Our customers build small assembly and test machines, and they keep asking for a small six-axis arm to bolt inside their own frames. I'd like you to design ours. Plan on 200 a year. They compare on price, so it should cost us about €7,500 to make, bought parts included, and tooling for the whole arm has to stay under €80,000.

It should reach 496 mm from the shoulder axis to the tool flange and carry 2.5 kg, gripper included, with the weight up to 30 mm in front of the flange. The first axis should turn at least 140° each way and reach 240°/s. Repeatability ±0.03 mm. It stands upright on four M8 screws on a 135 mm square and takes tools to ISO 9409-1-31.5-4-M5. Arms stand side by side, so the base can't be wider than 180 mm. Parked with the tool pointing down it has to fit under a 620 mm roof. Keep it below 18 kg so one fitter can lift it in.

The air is dry and clean. Nothing may hang outside the arm where it can snag a part. If the power fails it has to stay where it is, and if the control runs one of the three big axes past its end, at most a cheap part may suffer. A fitter should be able to change any motor or wearing part without unbolting the arm. It runs from our existing six-drive cabinet, which gives 200 V AC or 48 V DC for motors and 24 V for the rest. For making it, we have milling, turning, sheet metal, welding, printing, painting and assembly here, and regular suppliers for castings, forgings, mouldings, extrusions, gears, springs, electronics and cable sets.

**Design reasoning**

**What the stretched arm asks of its joints**

The worst static case is the arm straight out and level. The payload then sits 526 mm from the shoulder axis J2: 2.5 kg × 9.81 × 0.526 m = 12.9 N m. I estimate 7.5 kg of links beyond J2, centred about 230 mm out, which adds 17 N m. So J2 has to hold about 30 N m. The same sum at the elbow, J3, gives about 12 N m. At J5 the payload is 103 mm out, which makes 2.5 N m, or 2.8 with the wrist's own weight. J4 sees the same 2.8 N m when the wrist is bent square and level.

The roof settles how the reach is split. J2 is 295 mm above the bed. I take 207 mm for the upper arm, 216 to the wrist centre and 73 to the flange, which is 496. With the upper arm upright and the forearm level, the top is at 546 mm. A 290 mm upper arm with a short forearm would stand at 629 mm and miss the roof.

Repeatability decides the gears. A good planetary gearbox with 3 arcminutes of play at J1 would let the flange move 0.5 mm at 573 mm radius. I use strain wave reducers on all six axes, bought as housed units with their own crossed roller bearings. A flat size 20 unit is rated at 24 N m. That suits J1, which lifts nothing, but not J2, so J2 gets the long-cup version at 34 N m. J3 takes a size 17 at 15 N m, J4 a size 14 at 3.7 and J5 a size 11 at 3.2. J6 also has a size 11. Its small motor gives (0.047 − 0.02) N m × 100 × 0.8 = 2.2 N m through it. 2.5 kg held 80 mm off the flange's axis takes 2.0 N m of that, so the estimated drag and efficiency have to be measured first.

For power, J2 at 202.5°/s needs 30 N m × 3.53 rad/s = 106 W, or about 150 W with losses, so it gets a 200 W motor. J3 needs 57 W before losses and gets 100 W. J1 turns at 270°/s through 96:1, which is 4320 rpm at its 200 W motor. I estimate 1.9 kg m² about J1 at full stretch, so its 51 N m peak reaches full speed in about 0.2 s.

**Motors beside the axes, leads through them**

A motor in line with the J2 reducer would end 164 mm from the arm's middle. With the motor set beside the axis and a belt between them, the cover ends at 79.5 mm. Belts on J1 to J5 also let me trim the ratios, though J5's stays at 1:1, and their stretch is divided by the reducer behind them. J1's motor stands 115 mm from the axis. Placed sideways it would reach 145 mm out, against the 90 mm that a 180 mm base allows, so it goes behind, in a box on the pedestal.

Nothing may hang outside, so the leads cross J1 to J5 on the axis. At J1 to J4 they only twist there; at J5 the two leads of J6 also wind up one loose turn. J1 and J4 have hollow reducers with a plastic tube inside. A hollow unit like J1's at the shoulder would need a 90 mm flange, and the cheek's head is only 87 mm across. It would also put the leads through the belt loop. So J2 and J3 are forks: reducer and belt on the near side, and on the far side a 6005 bearing on a hollow journal for the leads. The bearing's outer ring floats against a wave washer, so the reducer alone locates the link. J5 is built the same way with a 6802.

The leads are clamped with each joint at mid-range. J1 twists 160° over 320 mm of free lead, or 500° per metre. J3 is the hardest at 117.5° over 185 mm, about 635° per metre. That needs loose, fine-stranded leads made for torsion.

J4's motor lies under the forearm axis in the elbow's chin, and J5's lies across the forearm. The J5 motor, shaft included, has 1.5 mm to the cover at each end and sets the forearm's width of 109 mm. J6's 22 mm motor sits inside the wrist, bedded in heat-conducting paste. Driving J6 from further back would need bevel gears through J5, with their play.

**Links for 200 a year**

The base, shoulder, upper arm, elbow and forearm are hollow and awkward. Milled from solid, the base alone would start as a block of 250 × 160 × 173 mm, almost 19 kg of aluminium. Five die-casting tools would break the tooling budget at 200 pieces a year. Sand casting in A356 needs only patterns and core boxes. It asks for walls of 4.5 mm, 1.1° of draft from a parting on the middle plane, 2.5 mm of stock on machined faces, and openings through which the core stands and comes out. Those openings double as the ways in for motors and leads.

The covers are moulded in ABS, 2.5 mm thick. Cheek, arm and forearm covers are symmetrical, so one mould serves both sides and runs 400 pieces a year. The elbow lid runs only 200, and its mould is the first I would give up if the tooling money runs short. The hood over the batteries is printed in nylon. Plates are laser-cut, and one motor plate serves J3, J4 and J5. The rings and journals are turned, with their fits cut in one chucking. The tool flange is stainless steel, because machine builders will change tools on it often.

**When an axis runs too far**

The control keeps the ranges; the stops lie just past them. At J1 a 10 mm pin in the shoulder runs in a track at 45 mm radius and meets a steel finger at ±168°. They touch 44 mm from the axis, so the gear's permitted peak gives 51 N m / 0.044 m = 1.16 kN. With 19 mm of lever to the fillet at the finger's root, on a 9 × 10 mm section (135 mm³), that is 163 MPa, below the 235 MPa yield of S235. The motor's own peak, about 1.9 N m, would give some 140 N m through 96:1, so the drive must be limited to the gear's peak. A full-speed overrun bends the finger, by my estimate about 6 mm if the drive cuts out, and the arm that carries it is replaced from outside by two M8 screws. If the drive pushes on, the finger may reach the ring, 9.5 mm away, which has to be worked out before the test. J2 lands on rubber pads at 65.3° back and 138° forward. J3 has a rubber sleeve on an M10 screw, which meets cast lugs at 35.3° down and 200.3° up.

**Putting it together and reaching it later**

I build upward from the base: J1 reducer with its ring, J1 motor, shoulder, upper arm, elbow, then forearm with the J4 reducer. In each fork the reducer goes in from the near side and the journal from the far side. The wrist is built on the bench. Once the motors are in, the harness is threaded, plug by plug, and clamped from the wrist back to the base. The plates and covers close the arm.

J1's motor comes out backward through a 90 × 140 mm hatch with the arm standing. Its front plate screws are reached through two plugged holes in the top of the box.

**Against the brief**

- Reach: met, 496 mm.
- Payload: static torque is within the rating at every joint (30 of 34 N m at J2, 12 of 15 at J3, 2.8 of 3.7 at J4, 2.8 of 3.2 at J5). J2 and J5 have the least margin. Loads on the reducers' bearings and full-speed duty are to be tested. The ratings hold at 2000 rpm, but at full speed the six gears' inputs turn at 2700 to 5400, so their life must be calculated before release.
- J1 travel and speed: met, ±160° against ±140° and 270°/s against 240°/s.
- Repeatability: to be tested.
- Bed face: met, four 10 mm holes for M8 on a 135 mm square. Tool face: met, four M5 threads on a 31.5 mm circle. The flange's rim is 55 mm wide to cover the end of the wrist, and a tool that centres on the standard's 40 mm outside diameter wouldn't go over it. So the flange steps down to 40 mm for the 6 mm next to the tool.
- Base width: met, 160 of 180 mm. Parked height: met, 546 of 620 mm.
- Mass: about 15 kg estimated, to be weighed.
- Dry air: met. The covers have no seals, so this arm must stay away from coolant.
- Nothing outside the arm: met, all leads run inside the castings and covers. Two cables leave the back of the base.
- Power failure: every motor has a brake, and holding is to be tested. The brakes of J1 to J5 sit ahead of the belts, so a broken belt at J2 or J3 would let the arm drop, and one at J4 or J5 the wrist. The arm can fall on someone, so the manual says that nobody reaches under it unless it is propped. Before release the belts' strength has to be checked against the pull of an emergency stop, and that check also sets the interval at which the manual has them renewed.
- Overrun: to be tested. A full-speed one at J1 costs a stop arm.
- Service without unbolting: missed for the J1 belt, the J1 reducer, its cable tube and the harness. The leads run through the first three, and their clip in the base is screwed from below. Before release that clip has to move to where its screw is reached through the hatch with the J1 motor out, still leaving 320 mm of free lead; a trial must show that the leads then draw clear. The model still has the clip screwed from below. The J4 belt, the reducers of J2 to J4 and the two 6005 bearings also need the leads drawn back. J6's motor shaft is bonded into its reducer's input, so those two are changed together.
- Cabinet supply: met for the motors, five at 200 V and one at 48 V, and for the 24 V brakes. The encoders need 5 V from the drives, which has to be confirmed.
- Making cost and tooling: not costed. Both stay open until quotes for parts and work are added up against €7,500, and those for patterns, core boxes and moulds against €80,000.

One more trade-off: the forearm and elbow fit only short motors, so a make with longer ones is no second source.

design.py (build123d, millimetres) builds the pieces and their assembly, and ends with product, the parts list, where each made piece names the folder of its shop programs. Its other words: bodies: what moves as one, the first standing still; joins: how the copies of a body hold; joints: a tree, each at 0 in the pose drawn; couples: gears, screws, belts and cables; cables: drawn only; order: each copy with the way it comes from, and how far; show: about six seconds of the product at work; stands: false if it is held, hung or bolted down; mounted: what a wall, door or bench holds; yearly: how many are made in a year; spec: the ratings, loads, sizes and flows of such a product; drives: what moves each axis; tools: tool points with their payload; unit: two parts of one bought reducer or screw. Part 1 of 4:

FILE: design.py
"""Compact six-axis industrial arm: 496 mm reach from the shoulder, 2.5 kg payload."""

from collections import namedtuple
from math import acos, atan2, ceil, cos, degrees, hypot, pi, radians, sin, sqrt, tan

from build123d import *


# ---------------------------------------------------------------- axes
J2_X, J2_Z = 77, 295  # shoulder axis: ahead of J1, above the table
UPPER_ARM, FOREARM, HAND = 207, 216, 73  # J2 to J3, J3 to the wrist centre, wrist centre to the flange face
J3_Z, J5_X = J2_Z + UPPER_ARM, J2_X + FOREARM
# The controller keeps the ranges, and the wrist off the base. Past both ends of J1, J2 and J3 a stop meets before any cover or casting does.
RANGES = {"J1": (-160, 160), "J2": (-65, 135), "J3": (-35, 200), "J4": (-160, 160), "J5": (-30, 210), "J6": (-360, 360)}
PAD_SHEET = 12
# Zeroing: at 0 a pin drops through two reamed holes under the far covers (J2, J3, J5), and a two-pin gauge fits two holes side by side (J1, J4).
# J6 is at 0 when a gauge in the flange's dowel hole points at the mark in the cuff.
ZERO_D, ZERO_DEPTH = 3, 5

# ---------------------------------------------------------------- castings and covers
WALL, STOCK, DRAFT = 4.5, 2.5, tan(radians(1.1))  # cast wall, machining stock, draft from the parting at y = 0
BORE_STOCK, LEAD_IN, LUG_R = 4, 0.5, 4  # stock on a cored diameter, chamfer of a seat, boss of a cover screw
FIT, TIGHT = 0.02, 0.01  # a pilot's clearance, off the shaft; a bearing's journal over its bore (k5)
BLEND = 3  # fillet of a casting's inside corners
SHELL = 2.5  # wall of the covers
RECESS_D = 7  # round a cover screw's head
PITCH = {2.5: 0.45, 3: 0.5, 4: 0.7, 5: 0.8, 8: 1.25, 10: 1.5}
CLEAR = {2.5: 2.9, 3: 3.4, 4: 4.5, 5: 5.5, 8: 8.5}
COVER_HOLE = 3.6  # for M3 in moulded and sintered pieces

# ---------------------------------------------------------------- bought drive units
# A strain wave unit stands on the front of its flange (z = 0), with the output toward +z. shaft_end: z of the input's free end.
# Each is a catalogue gear set with that set's ratings: the long cup at J2, the flat series elsewhere. As for most robots, the gear maker
# houses it to order, with an output bearing and, where a belt pulls, two sealed ball bearings on the input
Reducer = namedtuple("Reducer", "size ratio flange_d flange_h pcd screw count pilot_d pilot_h out_d out_h out_pcd out_screw out_angles shaft_d bore_d shaft_end")
SIX, EIGHT = tuple(range(30, 360, 60)), tuple(22.5 + 45 * k for k in range(8))
REDUCERS = {
    "J1": Reducer(20, 80, 90, 12, 82, 4, 8, 74, 15, 62, 18, 50, 4, EIGHT, 30, 21, -30),
    "J2": Reducer(20, 80, 70, 5, 64, 3, 12, 58, 35, 46, 38, 32, 5, EIGHT, 10, 0, -20),
    "J3": Reducer(17, 80, 62, 4.5, 56, 3, 10, 50, 17, 40, 20, 30, 4, EIGHT, 8, 0, -17),
    "J4": Reducer(14, 50, 70, 6, 64, 3, 8, 54, 17, 46, 20, 38, 3, SIX, 20, 14, 38),
    "J5": Reducer(11, 80, 51, 11, 46, 2.5, 6, 40, 5.5, 37, 9, 31, 3, (22.5, 157.5, 202.5, 337.5), 8, 0, -28.5),
    "J6": Reducer(11, 100, 51, 11, 46, 2.5, 6, 40, 5.5, 37, 8.2, 13, 3, (45, 135, 225, 315), 8, 0, -11),
}
R1, R2, R3, R4, R5, R6 = REDUCERS.values()
INPUT_BEARINGS = {8: (16, 5), 10: (19, 5), 20: (27, 4), 30: (37, 4)}  # 688, 6800, 6704, 6706: outside and width, by the shaft
SHAFT_GAP = 1.5  # J4's input ends so far inside the unit's back, clear of the cable tube's flange
PIN_D, PIN_L, SPIGOT = 3, 4, 2  # the dowel in each output, and how deep an output stands in its link
# A servomotor stands on its flange face (z = 0), with the shaft toward +z.
# J1 to J5: the catalogues' short series in 60 and 40 frames for 200 V, at their lengths with brake and encoder, ordered with short keyed shafts.
# J6: a 22 mm multipole brushless motor for 48 V, 0.047 N m at 6000 rpm. Less 0.02 N m of drag, 100:1 at 80 % gives 2.2 N m and 360 degrees a second.
Motor = namedtuple("Motor", "watts frame length flange_h pcd screw pilot_d shaft_d shaft_l plate_h brake_l cap_l")
M200 = Motor(200, 60, 103, 6, 70, 4, 50, 11, 20, 4, 26, 16)
M100 = Motor(100, 40, 102, 5, 46, 4, 30, 8, 17, 3, 26, 16)
M50 = Motor(50, 40, 88, 5, 46, 4, 30, 8, 13, 3, 26, 16)
M30 = Motor(30, 22, 69, 3, 34, 2.5, 14, 4, 8, 0, 12, 11)
M30_FLANGE_D, M30_PLAY = 40, 0.5  # heat-conducting paste fills the play round it, so that the wrist cools it
# Each power plug is rectangular and each encoder plug round, and neither enters the other's socket. The slim ones pass the J4 tube.
Plugs = namedtuple("Plugs", "length sunk pitch power encoder")  # how deep they stand in their sockets; width and height of the one, diameter of the other
LARGE_PLUGS = Plugs(12, 5, 11, (9, 9), (9.5,))
PLUGS = {M200: LARGE_PLUGS, M100: LARGE_PLUGS, M50: Plugs(12, 5, 11, (8, 5), (6,)), M30: Plugs(6, 3, 5, (4, 5), (4.5,))}
PLUG_RIB, SOCKET_FACE = (2, 0.8), 24  # the rib that keys a plug; the width of the encoder cap's flat, which holds both sockets
PLUG_TURNS = {"J1": 0, "J2": 180, "J3": 0, "J4": 0, "J5": 180, "J6": -90}  # each motor is turned so that its plugs face the harness
# Belts of 3 mm pitch: teeth of the motor's pulley, of the reducer's pulley and of the belt; width; from the motor's face to the pulleys.
Belt = namedtuple("Belt", "small large teeth width stand")
BELTS = {"J1": Belt(40, 48, 121, 9, 8.5), "J2": Belt(24, 36, 90, 9, 8.5), "J3": Belt(20, 25, 105, 6, 8), "J4": Belt(20, 32, 49, 6, 4), "J5": Belt(20, 20, 84, 6, 4)}
BELT_PITCH, BELT_BACK, CORD = 3, 1.2, 0.38  # the cords run CORD above the pulley's tips
GROOVE_R, GROOVE_DEPTH, GROOVE_FLANK, TOOTH_TIP = 0.91, 1.28, 8, 0.3  # the round groove of HTD 3M (ISO 13050, H3M); flank in degrees
Key = namedtuple("Key", "width length proud way")  # a parallel key as in DIN 6885: how far it stands out of the shaft, and the depth of the hub's keyway
KEYS = {**dict.fromkeys((8, 10, 20), Key(3, 8, 1.2, 1.4)), **dict.fromkeys((11, 30), Key(4, 10, 1.5, 1.8))}  # by the shaft; the hollow ones take shallow keys
SLOT_TRAVEL = 1  # each way, to tension a belt


def centres(belt):
    """The distance of the two pulleys at which a stock belt is taut."""
    free = (belt.teeth - (belt.small + belt.large) / 2) * BELT_PITCH
    return (free + sqrt(free**2 - 2 * ((belt.large - belt.small) * BELT_PITCH / pi) ** 2)) / 4


# ---------------------------------------------------------------- base (origin: the table, on J1)
FOOT, FOOT_H, FOOT_R, FOOT_PAD, RELIEF = 160, 13.5, 15, 28, 2
BOLT_SQUARE, BOLT_HOLE, BOLT_SEAT, BOLT_SEAT_Z = 135, 10, 24, 12
DOWELS = [(57, 74), (57, -74)]  # 6 H7 from below
PEDESTAL_R, PEDESTAL_H = 63, 173
BOX_BACK, BOX_FRONT, BOX_Y, BOX_H, BOX_EDGE = -170, -83, 55, 167, 2
NECK_X, NECK_Y = -60, 45
PAD_L, PAD_H, PAD_Y, PAD_Z, PAD_PITCH = 72, 14, 64, 162, 29
RING_D, RING_H = 123, 12
RING_SPIGOT_D, RING_SPIGOT_H, RING_PCD, RING_SCREWS, RING_SINK = 96, 13, 112, 8, 4.5
RING_PIN_D, RING_PIN_L, RING_PIN_ANGLE, J1_ZERO = 5, 12, 45, 135  # the dowel that clocks the ring, and the angle of the gauge holes
# J1's stop: a hardened pin in the shoulder runs in a track of the ring. 8 degrees past the range it meets the finger of a mild steel arm, which reaches in from behind.
DOG_R, DOG_D, DOG_L, DOG_OUT, DOG_BOSS, DOG_TRACK = 45, 10, 35, 8, (20, 33), 11
DOG_TIGHT = 0.02  # the pin is m6, and its hole is reamed so much under size
STOP_ARM_SHEET, STOP_FINGER, STOP_ROOT, STOP_HEAD, STOP_WINDOW = 10, 9, -66, (17, 38), 28  # the finger's width and root, the head's size, the ring's window
STOP_ARM_SCREWS, STOP_BOSS_H = [(STOP_ROOT - STOP_HEAD[0] / 2, s * 11) for s in (1, -1)], 17
J1_SEAT = PEDESTAL_H - RING_SPIGOT_H
LEDGE_Z, LEDGE_H, LEDGE_Y, LEDGE_END = 126.5, 10, 28, -72  # carries the J1 motor
J1_MOTOR_X, J1_SLOTS = -centres(BELTS["J1"]), (37, 32.5)
J1_FRONT_SCREWS, J1_REAR_SCREWS = [[(J1_MOTOR_X + k * J1_SLOTS[0], s * J1_SLOTS[1]) for s in (1, -1)] for k in (1, -1)]
BOX_PLUG_D, NUT_BAR, J1_HEAD_Z = 10, (10, 4), LEDGE_Z + LEDGE_H - 1  # a blanking screw in the box's top opens the way to each front screw, which draws a nut bar up
FLOOR_Z, FLOOR_SHEET, BACK_SHEET = 5, 2, 2
FLOOR = [(0, 0, 60), (-35, 61, -10), (-158, 43, 8), (-158, -43, 8), (-35, -61, -10)]
FLOOR_SCREWS = [(55.5, 0)] + [(x, s * y) for x, y in ((0, 55.5), (-100, 47), (-150, 47)) for s in (1, -1)]
HATCH_Y, HATCH_Z = 45, (16, 156)
BACK_SCREWS = [(s * 50, z) for z in (12, 74, 158) for s in (1, -1)]
FITTING_Y, FITTING_Z, FITTING_L, FITTING_THREAD = -33, (54, 108), 58, 25  # power below, signals above
NUT_FLATS, NUT_H = 30, 4  # lock nut M25 x 1.5
FITTING_FLAT, FITTING_TURNS = 11.5, (0, 180)  # a flat on the thread keeps each fitting from turning in its D-hole
EARTH_AT = (-160, -40, LEDGE_Z + LEDGE_H / 2)
STUD_Y, STUD_Z, STUD_D, STUD_L, STUD_NUT = 25, 42, 4, 10, (7, 5)  # the connector plate's own earth stud, clinched flush; its nut's flats and height
LUG_SHEET, LUG_REACH = 0.8, 12  # a ring terminal, from its eye to the end of its barrel
BASE_RUN_Z, BASE_RUN_WAY, BASE_CLIP_R, CLIP_LUG_H = 30, 205, 34, 8  # the bundle's height and bearing, where a cast lug carries its clip

# ---------------------------------------------------------------- shoulder (origin: on J1, at its underside)
SHOULDER_Z = PEDESTAL_H + RING_H + 1
DRUM_R = 60
J2_AT = (J2_X, J2_Z - SHOULDER_Z)
LEAN, LOBES = 40.5, 88  # slope of a cheek, distance of its two lobes
LOBE_AT = (J2_AT[0] - LOBES * cos(radians(LEAN)), J2_AT[1] - LOBES * sin(radians(LEAN)))
LOBE_R, HEAD_R, WAIST_R = 46.5, 43.5, 36
CHEEK = [(0, 0, LOBE_R), (46.5, -68.5, -WAIST_R), (LOBES, 0, HEAD_R), (46.5, 68.5, -WAIST_R)]  # along and across the cheek
FORK_Y, HUB_Y = 50, 48  # inside of cheeks and prongs, the hub between them
SEAT_Y, CAVITY_Y = 56, 58  # machined seats and cast floor under the side covers
CHEEK_Y, SCALLOP_Y, CHEEK_COVER_Y = 68, 73.5, 79.5
SCALLOP = [(13, 58, 38), (48, 72, 47)]
CHEEK_SCREWS = [(LOBES + 39.5, 0)] + [(u, s * n) for u, n in ((77, 37.5), (31, 31.5), (-22, 36.5)) for s in (1, -1)]
STRIP_Y, STRIP_W, STRIP_CORNER, STRIP_SHEET, STRIP_ENDS, STRIP_SCREWS = 62, 9, 3, 0.8, (-26, 40), (-18, -2, 14, 30)  # degrees about J2
STRIP_R = HEAD_R + (CHEEK_Y - STRIP_Y + STRIP_W / 2) * DRAFT
HOOD_SEAT, HOOD_FRONT = 66, 31
ROOF = [(HOOD_FRONT + 1, 79.5, 0), (40.5, 76.5, 8), (66.5, 52.5, 0)]  # from the hood down under the upper arm's hub
TROUGH, TROUGH_Y = 1, 34  # the roof's middle lies lower, for the crown of the arm as it leans back
HOOD = [(-DRUM_R - 4, -5, 0), (HOOD_FRONT + 12, -5, 0), (HOOD_FRONT + 12, 8.5, 0), (4, 24.5, 20), (-DRUM_R - 4, 22, 0)]  # from its seat
HOOD_SCREWS = [(-40, 37), (-40, -37)]
# J2's stops: leaning back, the round heel of each prong lands in a hollow pad, which is let into the waist of its cheek.
BACK_STOP, BACK_PAD_X, BACK_PAD_Z, BACK_PAD_SHEET = -65.3, (-6, 26), 91, 8  # J2 as they meet; the pad's ends, its seat and its thickness
PAD_PLAY, PAD_RUN_OUT, PAD_WALL = 0.3, (15, 4), 3.5  # the room beside that pad, the seat's run past its ends, and the wall round the seat
# Leaning forward, the arm's front lands flat on a bumper of 60 Shore A, which is let into the roof's foot, on a solid boss that runs from cheek to cheek and down to the drum's floor.
# An overrun at full speed and load (7 J, and the weight's work) squeezes it by 5 mm in 9 degrees, at under 5 kN; the castings would meet after 12.
FRONT_PAD, FRONT_STOP, FRONT_PAD_FROM, BULGE = (20, 90, 15), 138, 24, 2  # its size, J2 as they meet, its start along the arm, the room behind it
BUMPER_BOSS_X, BUMPER_BOSS_H = 44.5, 60  # the inner side of that boss
J2_ZERO, J2_MARK_Y, J2_MARK_D = (35, 0), 52.5, 2.5  # the zero pin, from J2, and a drilled mark on the far cheek
J1_FACE, J1_WEB, WELL_D, DRUM_FLOOR = J1_SEAT + R1.out_h - SHOULDER_Z, 7, 60, 6
J2_BELT_WAY, J2_MOTOR_TURN, J2_SLOTS = 41, -21, [(35.5, 0), (0, 35.5), (0, -35.5)]
J2_MOTOR_AT = (J2_AT[0] - centres(BELTS["J2"]) * cos(radians(J2_BELT_WAY)), J2_AT[1] - centres(BELTS["J2"]) * sin(radians(J2_BELT_WAY)))
CELL_D, CELL_L, CELL_CIRCLE, CELL_ANGLES = 14.5, 50, 45, [180 + 21 * (k - 1.5) for k in range(4)]
HOLDER_Z, HOLDER_H, HOLDER_SCREWS = 10, 38, [(-26, 35), (-26, -35)]
FINGER_W, FINGER_T, FINGER_BARB = 5, 1.4, 0.8  # a sprung finger snaps over the rim of each cell
BOARD_AT, BOARD_L, BOARD_W, BOARD_CORNER, BOARD_SHEET, BOARD_HOLES = (-25, 0, 66), 56, 12, 1, 1.6, 48
BOARD_SOCKETS, SOCKET_X = (15, 7.5, -7.5, -15, 0), -2  # four cells, then the lead to the encoders
CELL_PITCH, LEAD_PITCH = 2, 1.5  # the cells' plugs are JST PH and that lead's is JST ZH, so neither fits the other's socket

# ---------------------------------------------------------------- upper arm (origin: on J2)
PRONG_Y, LEDGE_COVER_Y, ARM_COVER_Y, PRONG_R, PRONG_FOOT = 67, 73, 78, 38, 47
HEEL_R, HEELS = 30, [(11.7, 0.4, HUB_Y - 1), (6.9, -0.1, PRONG_Y + 5)]  # the round corners of a prong's foot: x of their middle and their draft, at two y
# y, then half thickness at the hub, the belly, the neck and the head
ARM_ROWS = [(0, 44, 44.5, 41, 39.5), (24, 43.3, 43.5, 40, 39), (HUB_Y, 42.5, 40.5, 37.5, 38.5), (PRONG_Y + STOCK, 41.5, 37, 35.5, PRONG_R)]
BELLY_Z, NECK_Z = 85, 155
STRIKE = [(35, 17, 3), (42, -2, 0), (50, -2, 0), (50, 68, 0), (42, 68, 0), (35, 49, 3)]  # the wall is twice as thick where it meets the bumper
NOTCH_Z, FLARE_X, FLARE_END, FLARE_Z, FLARE_R = 161, 17, 48, 150, 63.5


def waisted(foot_w, foot_z, foot_r, waist_w, waist_z, sweep_r, head_r):
    """An outline along the upper arm: a foot with round corners, hollow flanks and a round head about J3."""
    flank = [(foot_w / 2 - foot_r, foot_z + foot_r, foot_r), (waist_w / 2 + sweep_r, waist_z, -sweep_r)]
    return flank + [(0, UPPER_ARM, head_r)] + [(-x, z, r) for x, z, r in flank[::-1]]


PRONG = waisted(74.5, PRONG_FOOT, 30, 71, 150, 400, PRONG_R)
RIDGE_FOOT = waisted(62, PRONG_FOOT + 2, 24, 53, 125, 200, 35.5)
RIDGE_TOP = waisted(36, PRONG_FOOT + 16, 9, 32, 125, 200, 24)
PRONG_SCREWS = [(0, UPPER_ARM + 34)] + [(s * x, z) for x, z in ((31.5, 177), (31.5, 127), (26.5, 60)) for s in (1, -1)]
MARK_ANGLE, MARK_Y, MARK_R = 33, 59, PRONG_R + 0.3  # a blanking screw in the head of each prong
J2_FACE, J2_WEB = SEAT_Y - R2.out_h, 7
J3_MOTOR_Z = UPPER_ARM - centres(BELTS["J3"])
SMALL_SLOTS, SMALL_PLATE, SMALL_WINDOW, SMALL_SQUARE = (10, 23.5), (29, 55), (44, 41), 40  # along and across the belt
JOURNAL_D, JOURNAL_H, JOURNAL_PCD, JOURNAL_PILOT, JOURNAL_BORE = 62, 4.5, 55, 48, 19
# A support bearing is pressed on its journal. Its outer ring slides in an H7 seat against a wave washer, so that the reducer alone locates the link.
Bearing = namedtuple("Bearing", "name bore outside width ring washer_bore")
ARM_BEARING, WRIST_BEARING = Bearing("6005", 25, 47, 12, 32, 40.5), Bearing("6802", 15, 24, 5, 17.9, 19)
WAVE_FREE, WAVE_FITTED = 3, 1.5  # heights of a wave washer
ACCESS_D = 43  # behind a support bearing, for the driver
STOP_R, STOP_ANGLE, STOP_FREE, STOP_SCREW, STOP_SEAT_Y, SLEEVE_D, STOP_LUG = 51, 248, 0.3, 10, 65, 22, (27, 17)
SLEEVE_Y, STOP_LUG_AT = 47, (43.5, 13)  # the sleeve's outer face, clear of the notch's curve; a cast lug's middle, out from J3 and aside from the sleeve
J3_ZERO = (34, -55)  # radius and angle of the zero pin

# ---------------------------------------------------------------- elbow (origin: on J3)
ELBOW_Y, ELBOW_TOP, ELBOW_BACK, CHIN_Z, CHIN_X, CHIN_EDGE = 33, 40, -40, -61, 43, 4
COLLAR, COLLAR_BEVEL, COLLAR_X, ELBOW_FRONT = 41, 15, 55, 67
BROW_X, BROW_Z = 27, 25  # the collar runs back to the hub in a brow above and a sill below
BROW_POCKET, BROW_POCKET_DEPTH = [(47.5, 11, 3), (48.5, 20, 4), (42, 21, 3)], 3  # in the near side, between hub, brow and collar
ELBOW = [(ELBOW_Y - 5, CHIN_Z + 5, 5), (ELBOW_Y - 14, ELBOW_TOP - 14, 14), (14 - ELBOW_Y, ELBOW_TOP - 14, 14), (5 - ELBOW_Y, CHIN_Z + 5, 5)]
WINDOW_X, WINDOW_L, WINDOW_W, WINDOW_R, WINDOW_SHEET = 28, 23, 42, 3, 1.5
WINDOW, WINDOW_SCREWS = (13, 24), [(0, 16.5), (0, -16.5)]  # for the tension gauge
LID_H, LID_SCREWS = 30, [(s * y, z) for y, z in ((27.5, -55.5), (25.5, 32)) for s in (1, -1)]
J4_ZERO_Z, COLLAR_ZERO_X, NECK_ZERO_X = 23, 61, 72  # gauge holes in both sides of the collar and in the far side of the forearm's neck, from J3
J3_FACE, J3_WEB = SEAT_Y - R3.out_h, 6
J4_SEAT = ELBOW_FRONT + 1 + SPIGOT - R4.flange_h  # front of the reducer's flange, which looks backward
J4_FACE, J4_WEB, J4_BORE, J4_PLATE_X, J4_MOTOR_Z = J4_SEAT - R4.out_h, 6, 31, 25, -centres(BELTS["J4"])

# ---------------------------------------------------------------- forearm and wrist (origin: the wrist centre)
FOREARM_BACK = ELBOW_FRONT + 1 - FOREARM
FOREARM_Y, FOREARM_H, NOSE_R, FOREARM_COVER_Y = 44, 43, 31.5, 54.5
SIDE = [(-134, 6 - FOREARM_H, 6), (-62, 12 - FOREARM_H, 12), (2, -182, -150), (0, 0, NOSE_R), (2, 182, -150), (-62, FOREARM_H - 12, 12), (-134, FOREARM_H - 6, 6)]
GAP_X, GAP_Y, BOSS_Y, WRIST_Y = -66, 31, 16.5, 15
SIDE_SCREWS = [(28.5, 0)] + [(x, s * z) for x, z in ((-56, 38), (-135, 38)) for s in (1, -1)]
BACK_WALL, NEAR_WALL_Y, SIDE_FLOOR, J5_SEAT, J5_PLATE_Y, J5_MOTOR_X = 12, 29, 36, 22, 37.5, -centres(BELTS["J5"])
J5_FACE, STUB_FLANGE, STUB_Y, STUB_BORE, LEAD_WAY = J5_SEAT - R5.out_h, 4, 23, 13, 19
J5_ZERO = (-28.5, 0)  # the zero pin
CUFF_D, CUFF_TOP, CUFF_END, CUFF_EDGE, THROAT_R = 56, -33.5, -61, 4.5, 3.2
SEAM_Z, SEAM_W, SEAM_DEPTH = -49, 0.5, 0.3  # a fine seam round the cuff
SPOTS, SPOT_ANGLE = (-7, 7), -48  # drilled marks in the barrel, high enough for the drill to pass the cuff
CUFF_SPOT_ANGLE, CUFF_SPOT_Z = -22, -43  # a drilled mark in the cuff
PLUG_SINK = 4.5  # recess of the blanking screw in the wrist's front
FLANGE_D, FLANGE_H = 55, 10
TOOL_PCD, TOOL_D, TOOL_D_H, TOOL_RECESS, TOOL_RECESS_H, TOOL_PIN, TOOL_PIN_H = 31.5, 40, 6, 20, 6, 5, 7  # the face of ISO 9409-1-31.5-4-M5, which stands on a wider rim
FLANGE_HUB_D, FLANGE_HUB_H = 24, 2
J6_FACE = FLANGE_H + 1 - HAND
J6_BACK = J6_FACE + R6.out_h + R6.flange_h

# ---------------------------------------------------------------- harness
Tube = namedtuple("Tube", "outside bore length flange_d flange_h")
TUBES = {"J1": Tube(20, 17, 56, 36, 2), "J4": Tube(13, 11, 48, 26, 1.5)}
# The leads are made for torsion and have no braid: loose, fine-stranded ETFE cores lie in a slack sleeve, and each twists by itself. A power lead holds three phases
# and earth (0.5 mm2 for J1 and J2, 0.34 for J3, 0.25 for J4 and J5, 0.1 for the 48 V of J6) and the brake's pair; an encoder lead holds three twisted pairs,
# of which only the data pair, 1.6 across, has a screen, served in a spiral. The clamps are closed with each joint in the middle of its range, and leave
# 320 mm free at J1, 230 at J2, 185 at J3 and 280 at J4: at most 650 degrees a metre, which shears that screen by 0.9 % and a core by 0.7 %.
POWER_D, SIGNAL_D = {"J1": 5, "J2": 5, "J3": 4.5, "J4": 4, "J5": 4, "J6": 3}, 3
# Every clamp is about half a millimetre smaller than the packed bundle in it: 13 up to the cheek, 11.4 in the prong, 10 in the elbow, 7.9 in the forearm, 6 at the wrist.
BUSH_D, BUSH_BORE, BUSH_L, BUSH_NECK = 22, 12, 4, 16  # a plain bush lines the forearm's back wall; it is wider than the J4 tube, so that the plugs pass
GROMMET, GROMMET_PANEL, GROMMET_BARB = Tube(11, 5.5, 8, 16, 1.5), 6, 0.8  # a split rubber grommet that grips the two leads in the mouth of the stub
LINER = Tube(JOURNAL_BORE, 17, 15, 25, 1)  # a flanged plastic sleeve keeps the twisting bundle off each journal's bore
RUN_Y, WRIST_RUN_Y = 67.5, 42  # where the bundle runs under the far covers
COUPLER, COUPLER_X, COUPLER_Z = (16, 8, 5), -98, (-29, -22)  # the two in-line connectors of the J6 leads
# A rubber-lined P-clip: its bore; from the bundle's middle to its screw and to its seat; where on the far side it clamps the bundle, that one's slope and its y.
Clip = namedtuple("Clip", "bore reach lift at slope y", defaults=(None,) * 3)
BASE_CLIP, CHEEK_CLIP = Clip(12.5, 12, 8), Clip(12.5, 12, 8, (49, 71), 47, RUN_Y)
PRONG_CLIP = Clip(11, 12, 7.5, (12, 122), 90, RUN_Y)
ROOM_CLIP, SIDE_CLIP = Clip(7.5, 9.5, 5.5, (-112, 30), 180, WRIST_RUN_Y), Clip(5.5, 9, 5, (-48, -24), 0, WRIST_RUN_Y)  # over the J5 motor, and before the wrist
ELBOW_CLIP, ELBOW_BOSS = Clip(9.5, 10.5, 6.5), (3, 31)  # its screw goes into a boss in the lid's seam, at this y and z


# ================================================================ sketching helpers
def near(y):
    """The side plane y in front of the middle: sketch x and y are the piece's x and z."""
    return Plane.XZ.offset(y)


def across(x):
    """The plane across the arm at x: sketch x and y are the piece's y and z."""
    return Plane.YZ.offset(x)


def polar(r, angle, centre=(0, 0)):
    return (centre[0] + r * cos(radians(angle)), centre[1] + r * sin(radians(angle)))


def circle_of(pcd, count, start=0, centre=(0, 0)):
    return [polar(pcd / 2, start + k * 360 / count, centre) for k in range(count)]


def turned(points, angle, centre=(0, 0)):
    """Points or circles turned about the origin, then moved to centre."""
    c, s = cos(radians(angle)), sin(radians(angle))
    return [(centre[0] + p[0] * c - p[1] * s, centre[1] + p[0] * s + p[1] * c, *p[2:]) for p in points]


def rounded(corners):
    """The circles that round a counter-clockwise polygon of (x, y, radius); hollow corners get a negative radius."""
    circles = []
    for a, (x, y, r), b in zip(corners[-1:] + corners[:-1], corners, corners[1:] + corners[:1]):
        into, out = atan2(y - a[1], x - a[0]), atan2(b[1] - y, b[0] - x)
        bend = (out - into + pi) % (2 * pi) - pi
        r = r if bend > 0 else -r
        circles.append((*polar(r / cos(bend / 2), degrees(into + bend / 2) + 90, (x, y)), r))
    return circles


def oblong(w, h, r, centre=(0, 0)):
    return [(centre[0] + sx * (w / 2 - r), centre[1] + sy * (h / 2 - r), r) for sx, sy in ((1, -1), (1, 1), (-1, 1), (-1, -1))]


def tangents(circles, inset=0):
    """For each circle of a counter-clockwise chain: where the outline meets it, its middle, where it leaves, and the radius."""
    circles = [(x, y, r - inset) for x, y, r in circles]
    normals = [degrees(atan2(b[1] - a[1], b[0] - a[0]) - acos((a[2] - b[2]) / hypot(b[0] - a[0], b[1] - a[1]))) for a, b in zip(circles, circles[1:] + circles[:1])]
    arcs = []
    for (x, y, r), start, end in zip(circles, normals[-1:] + normals[:-1], normals):
        sweep = (end - start) % 360 if r >= 0 else -((start - end) % 360)
        arcs.append((polar(r, start, (x, y)), polar(r, start + sweep / 2, (x, y)), polar(r, end, (x, y)), r))
    return arcs


def wrap(circles, inset=0, on=Plane.XY):
    """The face inside a chain of circles joined by tangents, drawn in by inset."""
    if len(circles) == 1:
        return on * Face(Wire.make_circle(circles[0][2] - inset, Plane((*circles[0][:2], 0))))
    arcs, edges = tangents(circles, inset), []
    for (start, middle, end, r), following in zip(arcs, arcs[1:] + arcs[:1]):
        if abs(r) > 1e-6:
            edges.append(Edge.make_three_point_arc(start, middle, end))
        edges.append(Edge.make_line(end, following[0]))
    return on * Face(Wire(edges))


def sharp(corners, inset):
    """A polygon of (x, y, radius) with its sides drawn in by inset."""
    moved = rounded([(x, y, 1) for x, y, _ in corners])
    return [(x + (c[0] - x) * inset * c[2], y + (c[1] - y) * inset * c[2], r and max(r - inset * c[2], 0.5)) for (x, y, r), c in zip(corners, moved)]


def drafted(corners, y):
    """A side profile drawn to both sides of the parting, with draft; it has its named sizes at y."""
    with BuildPart() as part:
        loft([wrap(rounded(sharp(corners, -DRAFT * y)), on=near(0)), wrap(rounded(corners), on=near(y))], ruled=True)
        mirror(about=Plane.XZ)
    return part.part


def lathe(profile):
    """A solid of revolution about z from (diameter, z) points."""
    with BuildPart() as part:
        with BuildSketch(Plane.XZ):
            Polygon(*[(d / 2, z) for d, z in profile], align=None)
        revolve(axis=Axis.Z)
    return part.part


def inside_corners(part):
    """The edges at which two faces of a solid meet in a hollow."""
    faces = {}
    for face in part.faces():
        for edge in face.edges():
            faces.setdefault(edge, []).append(face)

    def hollow_at(edge):
        at = edge.position_at(0.5)
        a, b = faces[edge][0].normal_at(at), faces[edge][-1].normal_at(at)
        return a.get_angle(b) > 20 and part.is_inside(at + (a - b).normalized() * 0.05)

    return part.edges().filter_by(hollow_at)


def blend(a, b, t):
    return [tuple(u + (v - u) * t for u, v in zip(p, q)) for p, q in zip(a, b)]


def level(z):
    return Plane.XY.offset(z)


def under(z):
    """A level plane that looks down: sketch y is the piece's -y."""
    return Plane((0, 0, z), (1, 0, 0), (0, 0, -1))


def behind(x):
    """A plane across the arm that looks back: sketch x is the piece's -y."""
    return Plane((x, 0, 0), (0, -1, 0), (-1, 0, 0))


def side(s, y):
    """The near (s = 1) or far (s = -1) side plane, looking outward; on the far one, sketch y is the piece's -z."""
    return Plane((0, -s * y, 0), (1, 0, 0), (0, -s, 0))


def seen(s, points):
    """Points or circles (x, z) as they lie in side(s)."""
    return [(p[0], s * p[1], *p[2:]) for p in points][::s]


def disc(d, at=(0, 0)):
    return [(*at, d / 2)]


def radial(angle, r, y, centre=(0, 0)):
    """A plane on a barrel about y, looking outward at that angle above +x."""
    x, z = polar(r, angle, centre)
    return Plane((x, y, z), (0, 1, 0), (cos(radians(angle)), 0, sin(radians(angle))))


def rim(angle, r, z):
    """A plane on a barrel about z, looking outward at that angle from +x."""
    return Plane((*polar(r, angle), z), (0, 0, 1), (*polar(1, angle), 0))


def flange_holes(r, centre=(0, 0)):
    return circle_of(r.pcd, r.count, 180 / r.count, centre)


def output_holes(r):
    return [polar(r.out_pcd / 2, a) for a in r.out_angles]


def output_pin(r):
    return [(-max(r.out_pcd, 30) / 2, 0)]


def ring_screws():
    return circle_of(RING_PCD, RING_SCREWS, 180 / RING_SCREWS)


def motor_holes(m):
    return circle_of(m.pcd, 4, 45)


def four(x, y, centre=(0, 0)):
    return [(centre[0] + sx * x, centre[1] + sy * y) for sx, sy in ((1, 1), (-1, 1), (-1, -1), (1, -1))]


def octagon(flats, diagonal, r=1):
    """A square with its corners cut off at diagonal from the middle."""
    b = diagonal * sqrt(2) - flats / 2
    return rounded([p for k in range(4) for p in turned([(flats / 2, -b, r), (flats / 2, b, r)], 90 * k)])


# ================================================================ machined features
# "face", "pocket" and "boss" stand on their floor and clear the outline up to depth; the others start at their mouth and go depth in.
Cut = namedtuple("Cut", "kind name on where d depth")
POINT, HSS_POINT = 0.5 / tan(radians(70)), 0.5 / tan(radians(59))  # height of a carbide and of a twist drill's point, for each mm of diameter


def faced(name, on, outline, depth=STOCK + 4):
    return Cut("face", name, on, outline, 0, depth)


def pocketed(name, on, outline, depth):
    return Cut("pocket", name, on, outline, 0, depth)


def bored(name, on, d, depth, at=(0, 0), lead_in=True):
    """An H7 seat."""
    return Cut("bore" if lead_in else "seat", name, on, [at], d, depth)


def drilled(name, on, points, d, depth):
    return Cut("drill", name, on, points, d, depth)


def sunk(name, on, points, d, depth):
    return Cut("sink", name, on, points, d, depth)


def tapped(name, on, points, d, depth):
    return Cut("tap", name, on, points, d, depth)


def reamed(name, on, points, d, depth):
    return Cut("ream", name, on, points, d, depth)


def gauge_hole(name, on):
    """A slanting zero hole, drilled and reamed in a jig."""
    return Cut("gauge", name, on, [(0, 0)], ZERO_D, ZERO_DEPTH)


def pilot_hole(cut):
    """Diameter and full depth of the drill that a hole starts with."""
    if cut.kind == "tap":
        return round(cut.d - PITCH[cut.d], 2 if cut.d < 3 else 1), cut.depth + 1.5 * PITCH[cut.d] + 0.2
    return (round(cut.d - 0.2, 1), cut.depth + 0.6) if cut.kind == "ream" else (cut.d, cut.depth)


def machine(cuts):
    """Takes the features off the part that is being built."""
    for cut in cuts:
        if cut.kind in ("face", "pocket"):
            extrude(wrap(cut.where, on=cut.on), cut.depth, dir=cut.on.z_dir, mode=Mode.SUBTRACT)
            continue
        if cut.kind == "boss":  # a floor round a spigot of diameter d
            extrude(wrap(cut.where, on=cut.on) - wrap(disc(cut.d), on=cut.on), cut.depth, dir=cut.on.z_dir, mode=Mode.SUBTRACT)
            continue
        d, depth = pilot_hole(cut)
        if cut.kind == "bore":
            profile = [(cut.d + 2 * LEAD_IN, 0.6), (cut.d + 2 * LEAD_IN, 0), (cut.d, -LEAD_IN), (cut.d, -cut.depth), (0, -cut.depth)]
        elif cut.kind in ("seat", "sink"):
            profile = [(cut.d, 0.6), (cut.d, -cut.depth), (0, -cut.depth)]
        else:
            profile = [(cut.d, 0.6), (cut.d, -cut.depth)] + [(d, -cut.depth), (d, -depth)] * (d < cut.d) + [(0, -depth - d * (HSS_POINT if cut.kind in ("dimple", "gauge") else POINT))]
        hole = lathe([(0, 0.6), *profile])
        with Locations([cut.on.location * Pos(*p) for p in cut.where]):
            add(hole, mode=Mode.SUBTRACT)


# ================================================================ outer shapes of the links, as cast
def drum(d, bottom, top):
    """An upright cylinder whose ends have draft."""
    with BuildPart() as part:
        extrude(wrap(disc(d), on=level(bottom - 3)), top - bottom + 6)
        add(drafted([(d, bottom, 0), (d, top, 0), (-d, top, 0), (-d, bottom, 0)], d / 2 + 1), mode=Mode.INTERSECT)
    return part.part


def box_plan(back, inset, r=0):
    """The rear box and its neck from above."""
    half = [(back, inset - BOX_Y, r), (BOX_FRONT - inset / 5, inset - BOX_Y, 6), (NECK_X - inset / 5, inset - NECK_Y, 20), (-20, inset - NECK_Y, 0)]
    return rounded(half + [(x, -y, r) for x, y, r in half[::-1]])


def base_skin():
    half = FOOT / 2
    with BuildPart() as part:
        add(drum(2 * PEDESTAL_R, 1, PEDESTAL_H + STOCK))
        add(drafted([(x, z, 3) for x, z in four(PAD_L / 2, PAD_H / 2, (0, PAD_Z))], PAD_Y + 2))
        fillet(part.edges(Select.NEW), 2)
        with BuildPart() as box:
            extrude(wrap(box_plan(BOX_BACK - 10, 0), on=level(-6)), BOX_H + 10)
            add(drafted([(0, RELIEF - STOCK, 0), (0, BOX_H, 0), (BOX_BACK - STOCK, BOX_H, 0), (BOX_BACK - STOCK, RELIEF - STOCK, 0)], BOX_Y + 1), mode=Mode.INTERSECT)
            fillet([e for e in box.edges() if e.bounding_box().min.Z > BOX_H - 1 and min(abs(v.Y) for v in e.vertices()) > 1], BOX_EDGE)
        fillet([e for e in inside_corners(part.part) if e.bounding_box().min.Z > 0 and e.center().X < -PAD_L / 2 - 3], BLEND)
        with BuildPart():
            extrude(wrap(oblong(FOOT + 2.4, FOOT, FOOT_R), on=level(-6)), FOOT_H + 10)
            add(drafted([(half - 0.5, -STOCK, 0), (half - 0.5, FOOT_H, 0), (0.5 - half, FOOT_H, 0), (0.5 - half, -STOCK, 0)], half + 1), mode=Mode.INTERSECT)
        fillet([e for e in part.edges(Select.NEW) if e.bounding_box().min.Z > FOOT_H], BLEND)
        back, front = STOP_ROOT - STOP_HEAD[0], 9 - PEDESTAL_R  # the stop arm's boss
        add(drafted([(back, BOX_H - 3, 0), (front, BOX_H - 3, 0), (front, PEDESTAL_H + 2, 0), (back, PEDESTAL_H + 2, 0)], STOP_HEAD[1] / 2))
    return part.part


def on_cheek(points):
    """Points or circles along and across a cheek, as the shoulder's x and z."""
    return turned(points, LEAN, LOBE_AT)


def by_bumper(along, under):
    """A point of the shoulder: so far along the upper arm as this meets the bumper, and so far under the arm's front."""
    return turned([(ARM_ROWS[0][1] + under, along)], -FRONT_STOP, J2_AT)[0]


def shoulder_skin():
    """The outside with the room between the cheeks still filled."""
    with BuildPart() as part:
        add(drum(2 * DRUM_R, -STOCK, HOOD_SEAT + STOCK))
        add(drum(R1.pilot_d + 3, J1_FACE - SPIGOT - STOCK, 0))
        with BuildPart():
            loft([wrap(on_cheek(CHEEK), (y - CHEEK_Y) * DRAFT, near(y)) for y in (0, CHEEK_Y + STOCK)], ruled=True)
            mirror(about=Plane.XZ)
        fillet([e for e in inside_corners(part.part) if e.center().Z > 0], BLEND)
        end, seat = FRONT_PAD_FROM + FRONT_PAD[0], FRONT_PAD[2]
        lip = [(end - 8, seat + 25), (end + 1, seat - 2), (FRONT_PAD_FROM, seat - 2), (FRONT_PAD_FROM, seat + 25)]
        add(drafted([(*by_bumper(*corner), 0) for corner in lip], FRONT_PAD[1] / 2 + 1))
    return part.part


def arm_section(y, hub, belly, neck, head):
    with BuildSketch(near(y)) as section:
        with BuildLine():
            ThreePointArc((-hub, 0), (0, -hub), (hub, 0))
            flank = Spline((hub, 0), (belly, BELLY_Z), (neck, NECK_Z), (head, UPPER_ARM), tangents=((0, 1), (0, 1)))
            ThreePointArc((head, UPPER_ARM), (0, UPPER_ARM + head), (-head, UPPER_ARM))
            mirror(flank, Plane.YZ)
        make_face()
    return section.sketch.face()


def notch(grow=0):
    """The U between the prongs, flared at front and back for the elbow's swing."""
    with BuildPart() as part:
        extrude(wrap([(0, NOTCH_Z, FORK_Y + grow), (0, UPPER_ARM + 60, FORK_Y + grow)], on=across(0)), 60, both=True)
        for s in (1, -1):
            rims = [(FLARE_X, NOTCH_Z + 1, FORK_Y - 2), (FLARE_END, FLARE_Z, FLARE_R)]
            loft([wrap([(0, z, r + 1.4 * grow)], on=across(s * x)) for x, z, r in rims], ruled=True)
    return part.part


def upper_arm_skin():
    """The outside with the notch still filled."""
    with BuildPart() as part:
        loft([arm_section(*row) for row in ARM_ROWS])
        with BuildPart(mode=Mode.SUBTRACT):  # the room in which the shoulder's cheek turns
            extrude(wrap(oblong(120, 140, 1, (0, 15)), on=near(HUB_Y)), 30)
            feet = [([(x, PRONG_FOOT + HEEL_R - lift, HEEL_R), (x + 12, 110, HEEL_R), (-x - 12, 110, HEEL_R), (-x, PRONG_FOOT + HEEL_R - lift, HEEL_R)], y) for x, lift, y in HEELS]
            loft([wrap(circles, on=near(y)) for circles, y in feet], ruled=True, mode=Mode.SUBTRACT)
        mirror(about=Plane.XZ)
        fillet(inside_corners(part.part), 2)
    return part.part


def collar_outline():
    """The eight-sided flange at J4, with draft on top and bottom."""
    a, b, crown = COLLAR, COLLAR - COLLAR_BEVEL, (COLLAR - COLLAR_BEVEL) * DRAFT
    half = [(0, -a - crown, 0), (b, -a, 5), (a, -b, 5), (a, b, 5), (b, a, 5)]
    return rounded(half + [(-y, -z, r) for y, z, r in half])


def at_stops(circles):
    """An outline at each end of J3's range: its x runs from the axis through the sleeve, and its y toward the lug."""
    return [turned(seen(way, circles), STOP_ANGLE - end + way * STOP_FREE) for way, end in zip((1, -1), RANGES["J3"])]


def sleeve_room(r=5.2):
    """The place of the J3 stop sleeve, between the hub and the face of a lug."""
    hub, y = PRONG_R - 1.5, SLEEVE_D / 2 - r
    inner, outer = sqrt((hub + r + 0.1) ** 2 - y**2), STOP_R + y + 1
    return [(outer, -y, r), (outer, y, r), (inner, y, r), (0, 0, -hub), (inner, -y, r)]


def elbow_skin():
    front = ELBOW_FRONT + STOCK
    with BuildPart() as part:
        add(drafted([(ELBOW_BACK - STOCK, CHIN_Z, 0), (CHIN_X, CHIN_Z, 4), (COLLAR_X + 6, -COLLAR + 3, 0), (COLLAR_X + 6, ELBOW_TOP, 0), (ELBOW_BACK - STOCK, ELBOW_TOP, 0)], ELBOW_Y + 1))
        with BuildPart(mode=Mode.INTERSECT):
            extrude(wrap([(y, z + (1 if z > 0 else -1), r) for y, z, r in ELBOW], on=across(0)), 80, both=True)
        fillet([e for e in part.edges() if abs(e.center().Y) > ELBOW_Y - 0.1 and CHIN_X < e.center().X < COLLAR_X and e.center().Z < 0], CHIN_EDGE)
        with BuildPart():
            loft([wrap([(0, 0, PRONG_R + (HUB_Y - y) * DRAFT)], on=near(y)) for y in (0, HUB_Y)], ruled=True)
            mirror(about=Plane.XZ)
        fillet(part.edges(Select.NEW), BLEND)
        with BuildPart():
            extrude(wrap(collar_outline(), on=across(0)), front + 5)
            brow = [(front, 50, 0), (BROW_X - 8, 50, 0), (BROW_X, BROW_Z, 0), (COLLAR_X, BROW_Z, 8)]
            add(drafted(brow + [(x, -z, r) for x, z, r in brow[::-1]], COLLAR + 1), mode=Mode.INTERSECT)
        loft([wrap(BROW_POCKET, (ELBOW_Y - y) / 6, near(y)) for y in (ELBOW_Y - BROW_POCKET_DEPTH, ELBOW_Y + 1)], ruled=True, mode=Mode.SUBTRACT)
        for lug in at_stops(oblong(*STOP_LUG, 2.5, STOP_LUG_AT)):  # on the far side only
            loft([wrap(lug, (y - HUB_Y) * DRAFT, near(-y)) for y in (ELBOW_Y - 5, SLEEVE_Y - 0.5)], ruled=True)
    return part.part


def forearm_skin():
    """The outside with the wrist's gap still filled."""
    with BuildPart() as part:
        loft([wrap(SIDE, (y - FOREARM_Y) * DRAFT, near(y)) for y in (0, FOREARM_Y + STOCK)], ruled=True)
        mirror(about=Plane.XZ)
        with BuildPart():
            extrude(wrap(collar_outline(), on=across(FOREARM_BACK - 6)), 30)
            add(drafted([(FOREARM_BACK - STOCK, -50, 0), (-100, -50, 0), (-100, 50, 0), (FOREARM_BACK - STOCK, 50, 0)], COLLAR + 1), mode=Mode.INTERSECT)
        fillet(inside_corners(part.part), 1)
    return part.part


def wrist_gap():
    """The room between the forearm's cheeks, round the two bosses that carry J5."""
    with BuildPart() as part:
        extrude(wrap(oblong(120, 2 * GAP_Y, 5, (GAP_X + 60, 0))), 55, both=True)
        for s in (1, -1):
            loft([wrap([(0, 0, NOSE_R + 0.1 + (FOREARM_Y - y) * DRAFT)], on=near(s * y)) for y in (BOSS_Y, GAP_Y + 1)], ruled=True, mode=Mode.SUBTRACT)
    return part.part


# ================================================================ covers (origin: on the seam, z outward)
def dome(circles, height, edge, wall):
    """A flat cap with 2 degrees of draft and a rounded edge; with wall, the room inside it."""
    with BuildPart() as part:
        loft([wrap(circles, wall + z * 2 * DRAFT, level(z)) for z in (-1 if wall else 0, height - wall)], ruled=True)
        fillet(part.edges().group_by(Axis.Z)[-1], max(edge - wall, 1))
    return part.part


def cheek_cover_body(wall=0):
    height, floor = CHEEK_COVER_Y - CHEEK_Y, SCALLOP_Y - CHEEK_Y - wall
    with BuildPart() as part:
        add(dome(CHEEK, height, 4.5, wall))
        for s in (1, -1):
            scallop = [(u, s * n, r) for u, n, r in SCALLOP]
            loft([wrap(scallop, (height - z) * 0.8 - 1.28 * wall, level(z)) for z in (floor, height + 1)], ruled=True, mode=Mode.SUBTRACT)
    return part.part


def arm_cover_body(wall=0):
    ledge, height = LEDGE_COVER_Y - PRONG_Y, ARM_COVER_Y - PRONG_Y
    with BuildPart() as part:
        add(dome(PRONG, ledge, 3.5, wall))
        steps = ((-0.08, ledge - 2), (0.3, ledge + 1.7), (0.65, height - 1.1), (1, height))
        loft([wrap(blend(RIDGE_FOOT, RIDGE_TOP, t), wall * (1 - 0.8 * t), level(z - wall * (0.75 + 0.25 * t))) for t, z in steps])
    return part.part


def forearm_cover_body(wall=0):
    height, bevel = FOREARM_COVER_Y - FOREARM_Y, 9.5
    face = [(x + 6, y - bevel * y / abs(y) * 0.75, r - bevel / 4) if x < -100 else (x, y, r - bevel) for x, y, r in SIDE]
    with BuildPart() as part:
        loft([wrap(SIDE, wall - 0.05 * bool(wall), level(-1 if wall else 0)), wrap(SIDE, wall + 0.05, level(1.8 - 0.55 * wall)), wrap(face, 0.3 * wall, level(height - wall))], ruled=True)
    return part.part


def elbow_lid_body(wall=0):
    rows = [(-1 if wall else 0, 0, 0, 0), (12, 0.5, 0.4, 1.5), (23, 3.5, 2, 8), (LID_H - wall, 10, 6, 22)]  # height; drawn in at the sides, below, above
    with BuildPart() as part:
        loft([wrap([(y - (flank + 0.3 * flank) * y / abs(y), z + 1.3 * low if z < 0 else z - high, r + 0.3 * flank) for y, z, r in ELBOW], wall * (1 - 0.4 * (high > 10)), level(h)) for h, flank, low, high in rows])
    return part.part


def hood_body(wall=0):
    with BuildPart() as part:
        extrude(wrap(disc(2 * DRUM_R), wall, level(-wall)), 40)
        with BuildPart(mode=Mode.INTERSECT):
            extrude(wrap(rounded(sharp(HOOD, wall)), on=near(0)), FORK_Y - 1 - wall, both=True)
        brim = [e for e in part.edges() if e.bounding_box().min.Z > 3 and e.center().X < HOOD_FRONT + 6 and abs(e.length - 2 * (FORK_Y - 1 - wall)) > 0.1]
        fillet(brim, 4 - wall)
    return part.part


# ================================================================ base
def hollow(circles, on, height, edge=3):
    """A cored room with rounded corners at both ends."""
    with BuildPart() as part:
        extrude(wrap(circles, on=on), height, dir=on.z_dir)
        fillet([e for face in part.faces().filter_by(on) for e in face.edges()], edge)
    return part.part


def base_clip_screw():
    return polar(BASE_CLIP.reach, BASE_RUN_WAY + 90, polar(BASE_CLIP_R, BASE_RUN_WAY))

def base_room():
    """What the core takes out of the base, up to its three openings."""
    with BuildPart() as part:
        add(hollow(disc(2 * (PEDESTAL_R - WALL)), level(12), J1_SEAT - 14))
        with BuildPart() as box:
            extrude(wrap(box_plan(BOX_BACK + 8, WALL, 5), on=level(12)), BOX_H - WALL - 12)
            fillet([e for face in box.faces().filter_by(Plane.XY) for e in face.edges() if e.center().X < -25], BLEND)
        extrude(wrap(disc(RING_SPIGOT_D - BORE_STOCK), on=level(J1_SEAT - 10)), 40)
        extrude(wrap(disc(104), on=level(-10)), 30)
        extrude(wrap(box_plan(BOX_BACK + 11, 12, 5), on=level(-10)), 30)
        extrude(wrap(oblong(2 * HATCH_Y, HATCH_Z[1] - HATCH_Z[0], 5, (0, sum(HATCH_Z) / 2)), on=across(BOX_BACK - 8)), 22)
        for s in (1, -1):
            ledge = oblong(40, LEDGE_H + STOCK, 3, (s * (LEDGE_Y + 20), LEDGE_Z + (LEDGE_H - STOCK) / 2))
            extrude(wrap(ledge, on=across(BOX_BACK + 6)), LEDGE_END - BOX_BACK - 6, mode=Mode.SUBTRACT)
        for at in J1_FRONT_SCREWS:
            extrude(wrap(disc(2 * BOX_PLUG_D, at), on=level(BOX_H - 10)), 10, mode=Mode.SUBTRACT)
        extrude(wrap([(*at, STOP_HEAD[0] / 2) for at in STOP_ARM_SCREWS], on=level(PEDESTAL_H - STOP_BOSS_H)), STOP_BOSS_H, dir=(0, 0, 1), mode=Mode.SUBTRACT)
        x, y = base_clip_screw()
        extrude(wrap([(x, y, 6), (x, -PEDESTAL_R, 8)], on=level(BASE_RUN_Z + BASE_CLIP.lift - 2)), CLIP_LUG_H + 2, dir=(0, 0, 1), mode=Mode.SUBTRACT)
    return part.part


def base_cuts():
    half, pad, bolt, (x, y) = FOOT / 2, FOOT / 2 - FOOT_PAD, BOLT_SQUARE / 2, base_clip_screw()
    quarter = [(half + 12, -pad, 8), (half + 12, pad, 8), (pad, pad, 3)]
    cross = [p for k in range(4) for p in turned(quarter, 90 * k)]
    cross[6:8] = [(-half - 1, pad, 3), (-half - 1, half, 8), (BOX_BACK - 14, half, 8), (BOX_BACK - 14, -half, 8), (-half - 1, -half, 8), (-half - 1, -pad, 3)]
    cuts = [
        faced("foot", under(0), oblong(2 * half + 110, 2 * half + 10, 1, (-50, 0))),
        pocketed("relief between the corner pads", under(RELIEF), rounded(cross), RELIEF + 1),
        pocketed("seat of the bottom plate", under(FLOOR_Z), [(x, y, r + 0.3) for x, y, r in FLOOR], FLOOR_Z),
        drilled("bolt holes", under(0), four(bolt, bolt), BOLT_HOLE, FOOT_H + 2),
        reamed("dowel holes", under(0), DOWELS, 6, 7),
        tapped("bottom plate screws", under(FLOOR_Z), FLOOR_SCREWS, 3, 8.5),
        pocketed("seat of the cable clip", under(BASE_RUN_Z + BASE_CLIP.lift), disc(16, (x, -y)), 3),
        tapped("clip screw", under(BASE_RUN_Z + BASE_CLIP.lift), [(x, -y)], 3, CLIP_LUG_H + 1),
        faced("top of the pedestal", level(PEDESTAL_H), disc(2 * PEDESTAL_R + 4) + [(*at, STOP_HEAD[0]) for at in STOP_ARM_SCREWS]),
        tapped("stop arm screws", level(PEDESTAL_H), STOP_ARM_SCREWS, 8, STOP_BOSS_H + 3),
        bored("seat of the J1 ring", level(PEDESTAL_H), RING_SPIGOT_D, RING_SPIGOT_H + 3),
        tapped("ring screws", level(PEDESTAL_H), ring_screws(), 4, 10),
        reamed("ring dowel", level(PEDESTAL_H), [polar(RING_PCD / 2, RING_PIN_ANGLE)], RING_PIN_D, RING_PIN_L / 2 + 0.5),
        tapped("blanking screws", level(BOX_H + 0.5), J1_FRONT_SCREWS, BOX_PLUG_D, 14),
        sunk("seats of the J1 plate's front screws", level(J1_HEAD_Z + 3), J1_FRONT_SCREWS, 8, 3),
        drilled("J1 plate's front screws", level(J1_HEAD_Z), J1_FRONT_SCREWS, CLEAR[4], LEDGE_H),
        faced("back of the box", behind(BOX_BACK), oblong(2 * BOX_Y + 4, BOX_H + 6, 1, (0, BOX_H / 2 + 1))),
        pocketed("seat of the J1 motor plate", behind(LEDGE_END + 1), oblong(2 * J1_SLOTS[1] + 27, 20, 8.5, (0, LEDGE_Z - 10)), LEDGE_END - BOX_BACK + 1),
        *[pocketed("room for a lock nut", behind(BOX_BACK + 9), disc(NUT_FLATS + 5, (-FITTING_Y, z)), 10) for z in FITTING_Z],
        pocketed("earthing face", behind(EARTH_AT[0]), [(y, EARTH_AT[2], 6) for y in (LEDGE_Y - 2, -EARTH_AT[1])], EARTH_AT[0] - BOX_BACK + 1),
        tapped("earthing screw", behind(EARTH_AT[0]), [(-EARTH_AT[1], EARTH_AT[2])], 4, 8.5),
        tapped("connector plate screws", behind(BOX_BACK), BACK_SCREWS, 3, 7),
        tapped("J1 plate's rear screws", under(LEDGE_Z), J1_REAR_SCREWS, 4, LEDGE_H + 1.5),
    ]
    for s in (1, -1):
        cuts += [
            faced("side pad", side(s, PAD_Y), seen(s, oblong(PAD_L + 6, PAD_H + 6, 1, (0, PAD_Z)))),
            tapped("side pad holes", side(s, PAD_Y), seen(s, [(k * PAD_PITCH, PAD_Z) for k in (-1, 0, 1)]), 5, 8),
            *[pocketed("bolt seat", side(s, half - BOLT_SEAT), seen(s, oblong(BOLT_SEAT + 6, 7, 3.2, (k * (half - BOLT_SEAT / 2 + 3), BOLT_SEAT_Z + 3.5))), BOLT_SEAT + 1) for k in (1, -1)],
        ]
    return cuts


def make_base():
    with BuildPart() as part:
        add(base_skin())
        add(base_room(), mode=Mode.SUBTRACT)
        machine(base_cuts())
    return part.part


# ================================================================ shoulder
def cavity(circles, lugs, s, floor, inset=WALL):
    """The room under a side cover, with a boss for each of its screws."""
    with BuildPart() as part:
        add(hollow(seen(s, [(x, z, r - inset) for x, z, r in circles]), side(s, floor), 24, 1.4))
        for at in seen(s, lugs):
            extrude(wrap(disc(2 * LUG_R, at), on=side(s, floor - 1)), 26, dir=(0, -s, 0), mode=Mode.SUBTRACT)
    return part.part


def clip_screw(clip):
    """Where a cable clip's screw stands, beside the bundle."""
    return polar(clip.reach, clip.slope + 90, clip.at)


def j2_plate_outline():
    a, b, c, d = circle_of(M200.pcd - 1.5, 4, 45)
    return [(x, y, 4.5) for x, y in (J2_SLOTS[0], a, J2_SLOTS[1], b, c, J2_SLOTS[2], d)]


def back_pad_seat():
    """The back end, the front end and the outer side of the pocket for a J2 back pad."""
    return BACK_PAD_X[0] - PAD_RUN_OUT[0], BACK_PAD_X[1] + PAD_RUN_OUT[1], FORK_Y + BACK_PAD_SHEET + 2 * PAD_PLAY


def shoulder_room():
    """What the core takes out of the shoulder: the drum, the room between the cheeks and the two cheeks."""
    inner = [(x - WALL * 0.6, z - WALL * 0.9, r) for x, z, r in ROOF[:2]]
    with BuildPart() as part:
        with BuildPart():
            add(hollow(disc(2 * (DRUM_R - WALL)), level(DRUM_FLOOR), HOOD_SEAT + 10))
            extrude(wrap(on_cheek(CHEEK), WALL, near(0)), FORK_Y + 2, both=True)
            below = [(-70, 0, 0), (BUMPER_BOSS_X, 0, 0), (BUMPER_BOSS_X, BUMPER_BOSS_H, 6), inner[1], (inner[0][0], inner[0][1], 0), (inner[0][0], 100, 0), (-70, 100, 0)]
            extrude(wrap(rounded(below), on=near(0)), FORK_Y, both=True, mode=Mode.INTERSECT)
        above = [(-70, HOOD_SEAT + STOCK, 0), (20, HOOD_SEAT + STOCK, 0), (ROOF[0][0], 74, 0), *ROOF, (126, ROOF[2][1], 0), (126, 158, 0), (-70, 158, 0)]
        extrude(wrap(rounded(above), on=near(0)), FORK_Y, both=True)
        trough = [(x, z - TROUGH, r) for x, z, r in ROOF[:2]] + [ROOF[2], (ROOF[2][0], 100, 0), (ROOF[0][0], 100, 0)]
        extrude(wrap(rounded(trough), on=near(0)), TROUGH_Y, both=True)
        step, seat = FRONT_PAD_FROM - BULGE, FRONT_PAD[2]
        foot = by_bumper(FRONT_PAD_FROM + FRONT_PAD[0] + 4, seat)
        recess = [(48, 73, 0), (*by_bumper(step, seat / 2), 2), (*by_bumper(step, seat), BULGE), (*foot, 0), (126, foot[1], 0), (126, 73, 0)]
        extrude(wrap(rounded(recess), on=near(0)), FORK_Y, both=True)
        for x, y in HOOD_SCREWS:
            extrude(wrap([(x, y, 4.5), (x * 1.05, y * 1.05, 4.5)], on=level(HOOD_SEAT - 12)), 12 + STOCK, mode=Mode.SUBTRACT)
        for x, y in HOLDER_SCREWS:
            extrude(wrap(disc(11, (x, y)), on=level(2)), HOLDER_Z, mode=Mode.SUBTRACT)
        boss = [(2, 0), (DOG_BOSS[1] - 9, 0), (DOG_BOSS[1], 3)]  # its top leans away from the motor
        loft([wrap([(DOG_R + lean, 0, DOG_BOSS[0] / 2), (DRUM_R, 0, DOG_BOSS[0] / 2)], on=level(z)) for z, lean in boss], ruled=True, mode=Mode.SUBTRACT)
        extrude(wrap(disc(WELL_D - BORE_STOCK), on=level(J1_FACE + J1_WEB + STOCK)), 10)
        extrude(wrap(disc(TUBES["J1"].flange_d - 6), on=level(J1_FACE - 12)), 30)
        back, front, outer = back_pad_seat()
        backing = [(back, BACK_PAD_Z - PAD_WALL, 0), (front + PAD_WALL, BACK_PAD_Z - PAD_WALL, PAD_WALL), (front + PAD_WALL, J2_AT[1] + 10, 0), (back, J2_AT[1] + 10, 0)]
        for s, bore in ((1, R2.pilot_d), (-1, JOURNAL_PILOT)):
            add(cavity(on_cheek(CHEEK), on_cheek(CHEEK_SCREWS), s, CAVITY_Y))
            extrude(wrap(seen(s, rounded(backing)), on=side(s, CAVITY_Y - 1)), outer + PAD_WALL - CAVITY_Y + 1, dir=(0, -s, 0), mode=Mode.SUBTRACT)
            extrude(wrap(seen(s, disc(bore - BORE_STOCK, J2_AT)), on=side(s, FORK_Y - 1)), 12)
        extrude(wrap(turned(octagon(M200.frame - 0.5, 39.8, 3), J2_MOTOR_TURN, J2_MOTOR_AT), on=near(FORK_Y - 14)), 23.5)
        extrude(wrap(seen(-1, [(*LOBE_AT, 33), (4, 26.5, 15.5)]), on=side(-1, FORK_Y - 14)), 23.5)
        extrude(wrap(seen(-1, disc(10, clip_screw(CHEEK_CLIP))), on=side(-1, FORK_Y + 1)), RUN_Y - CHEEK_CLIP.lift + 1 - FORK_Y, mode=Mode.SUBTRACT)
    return part.part
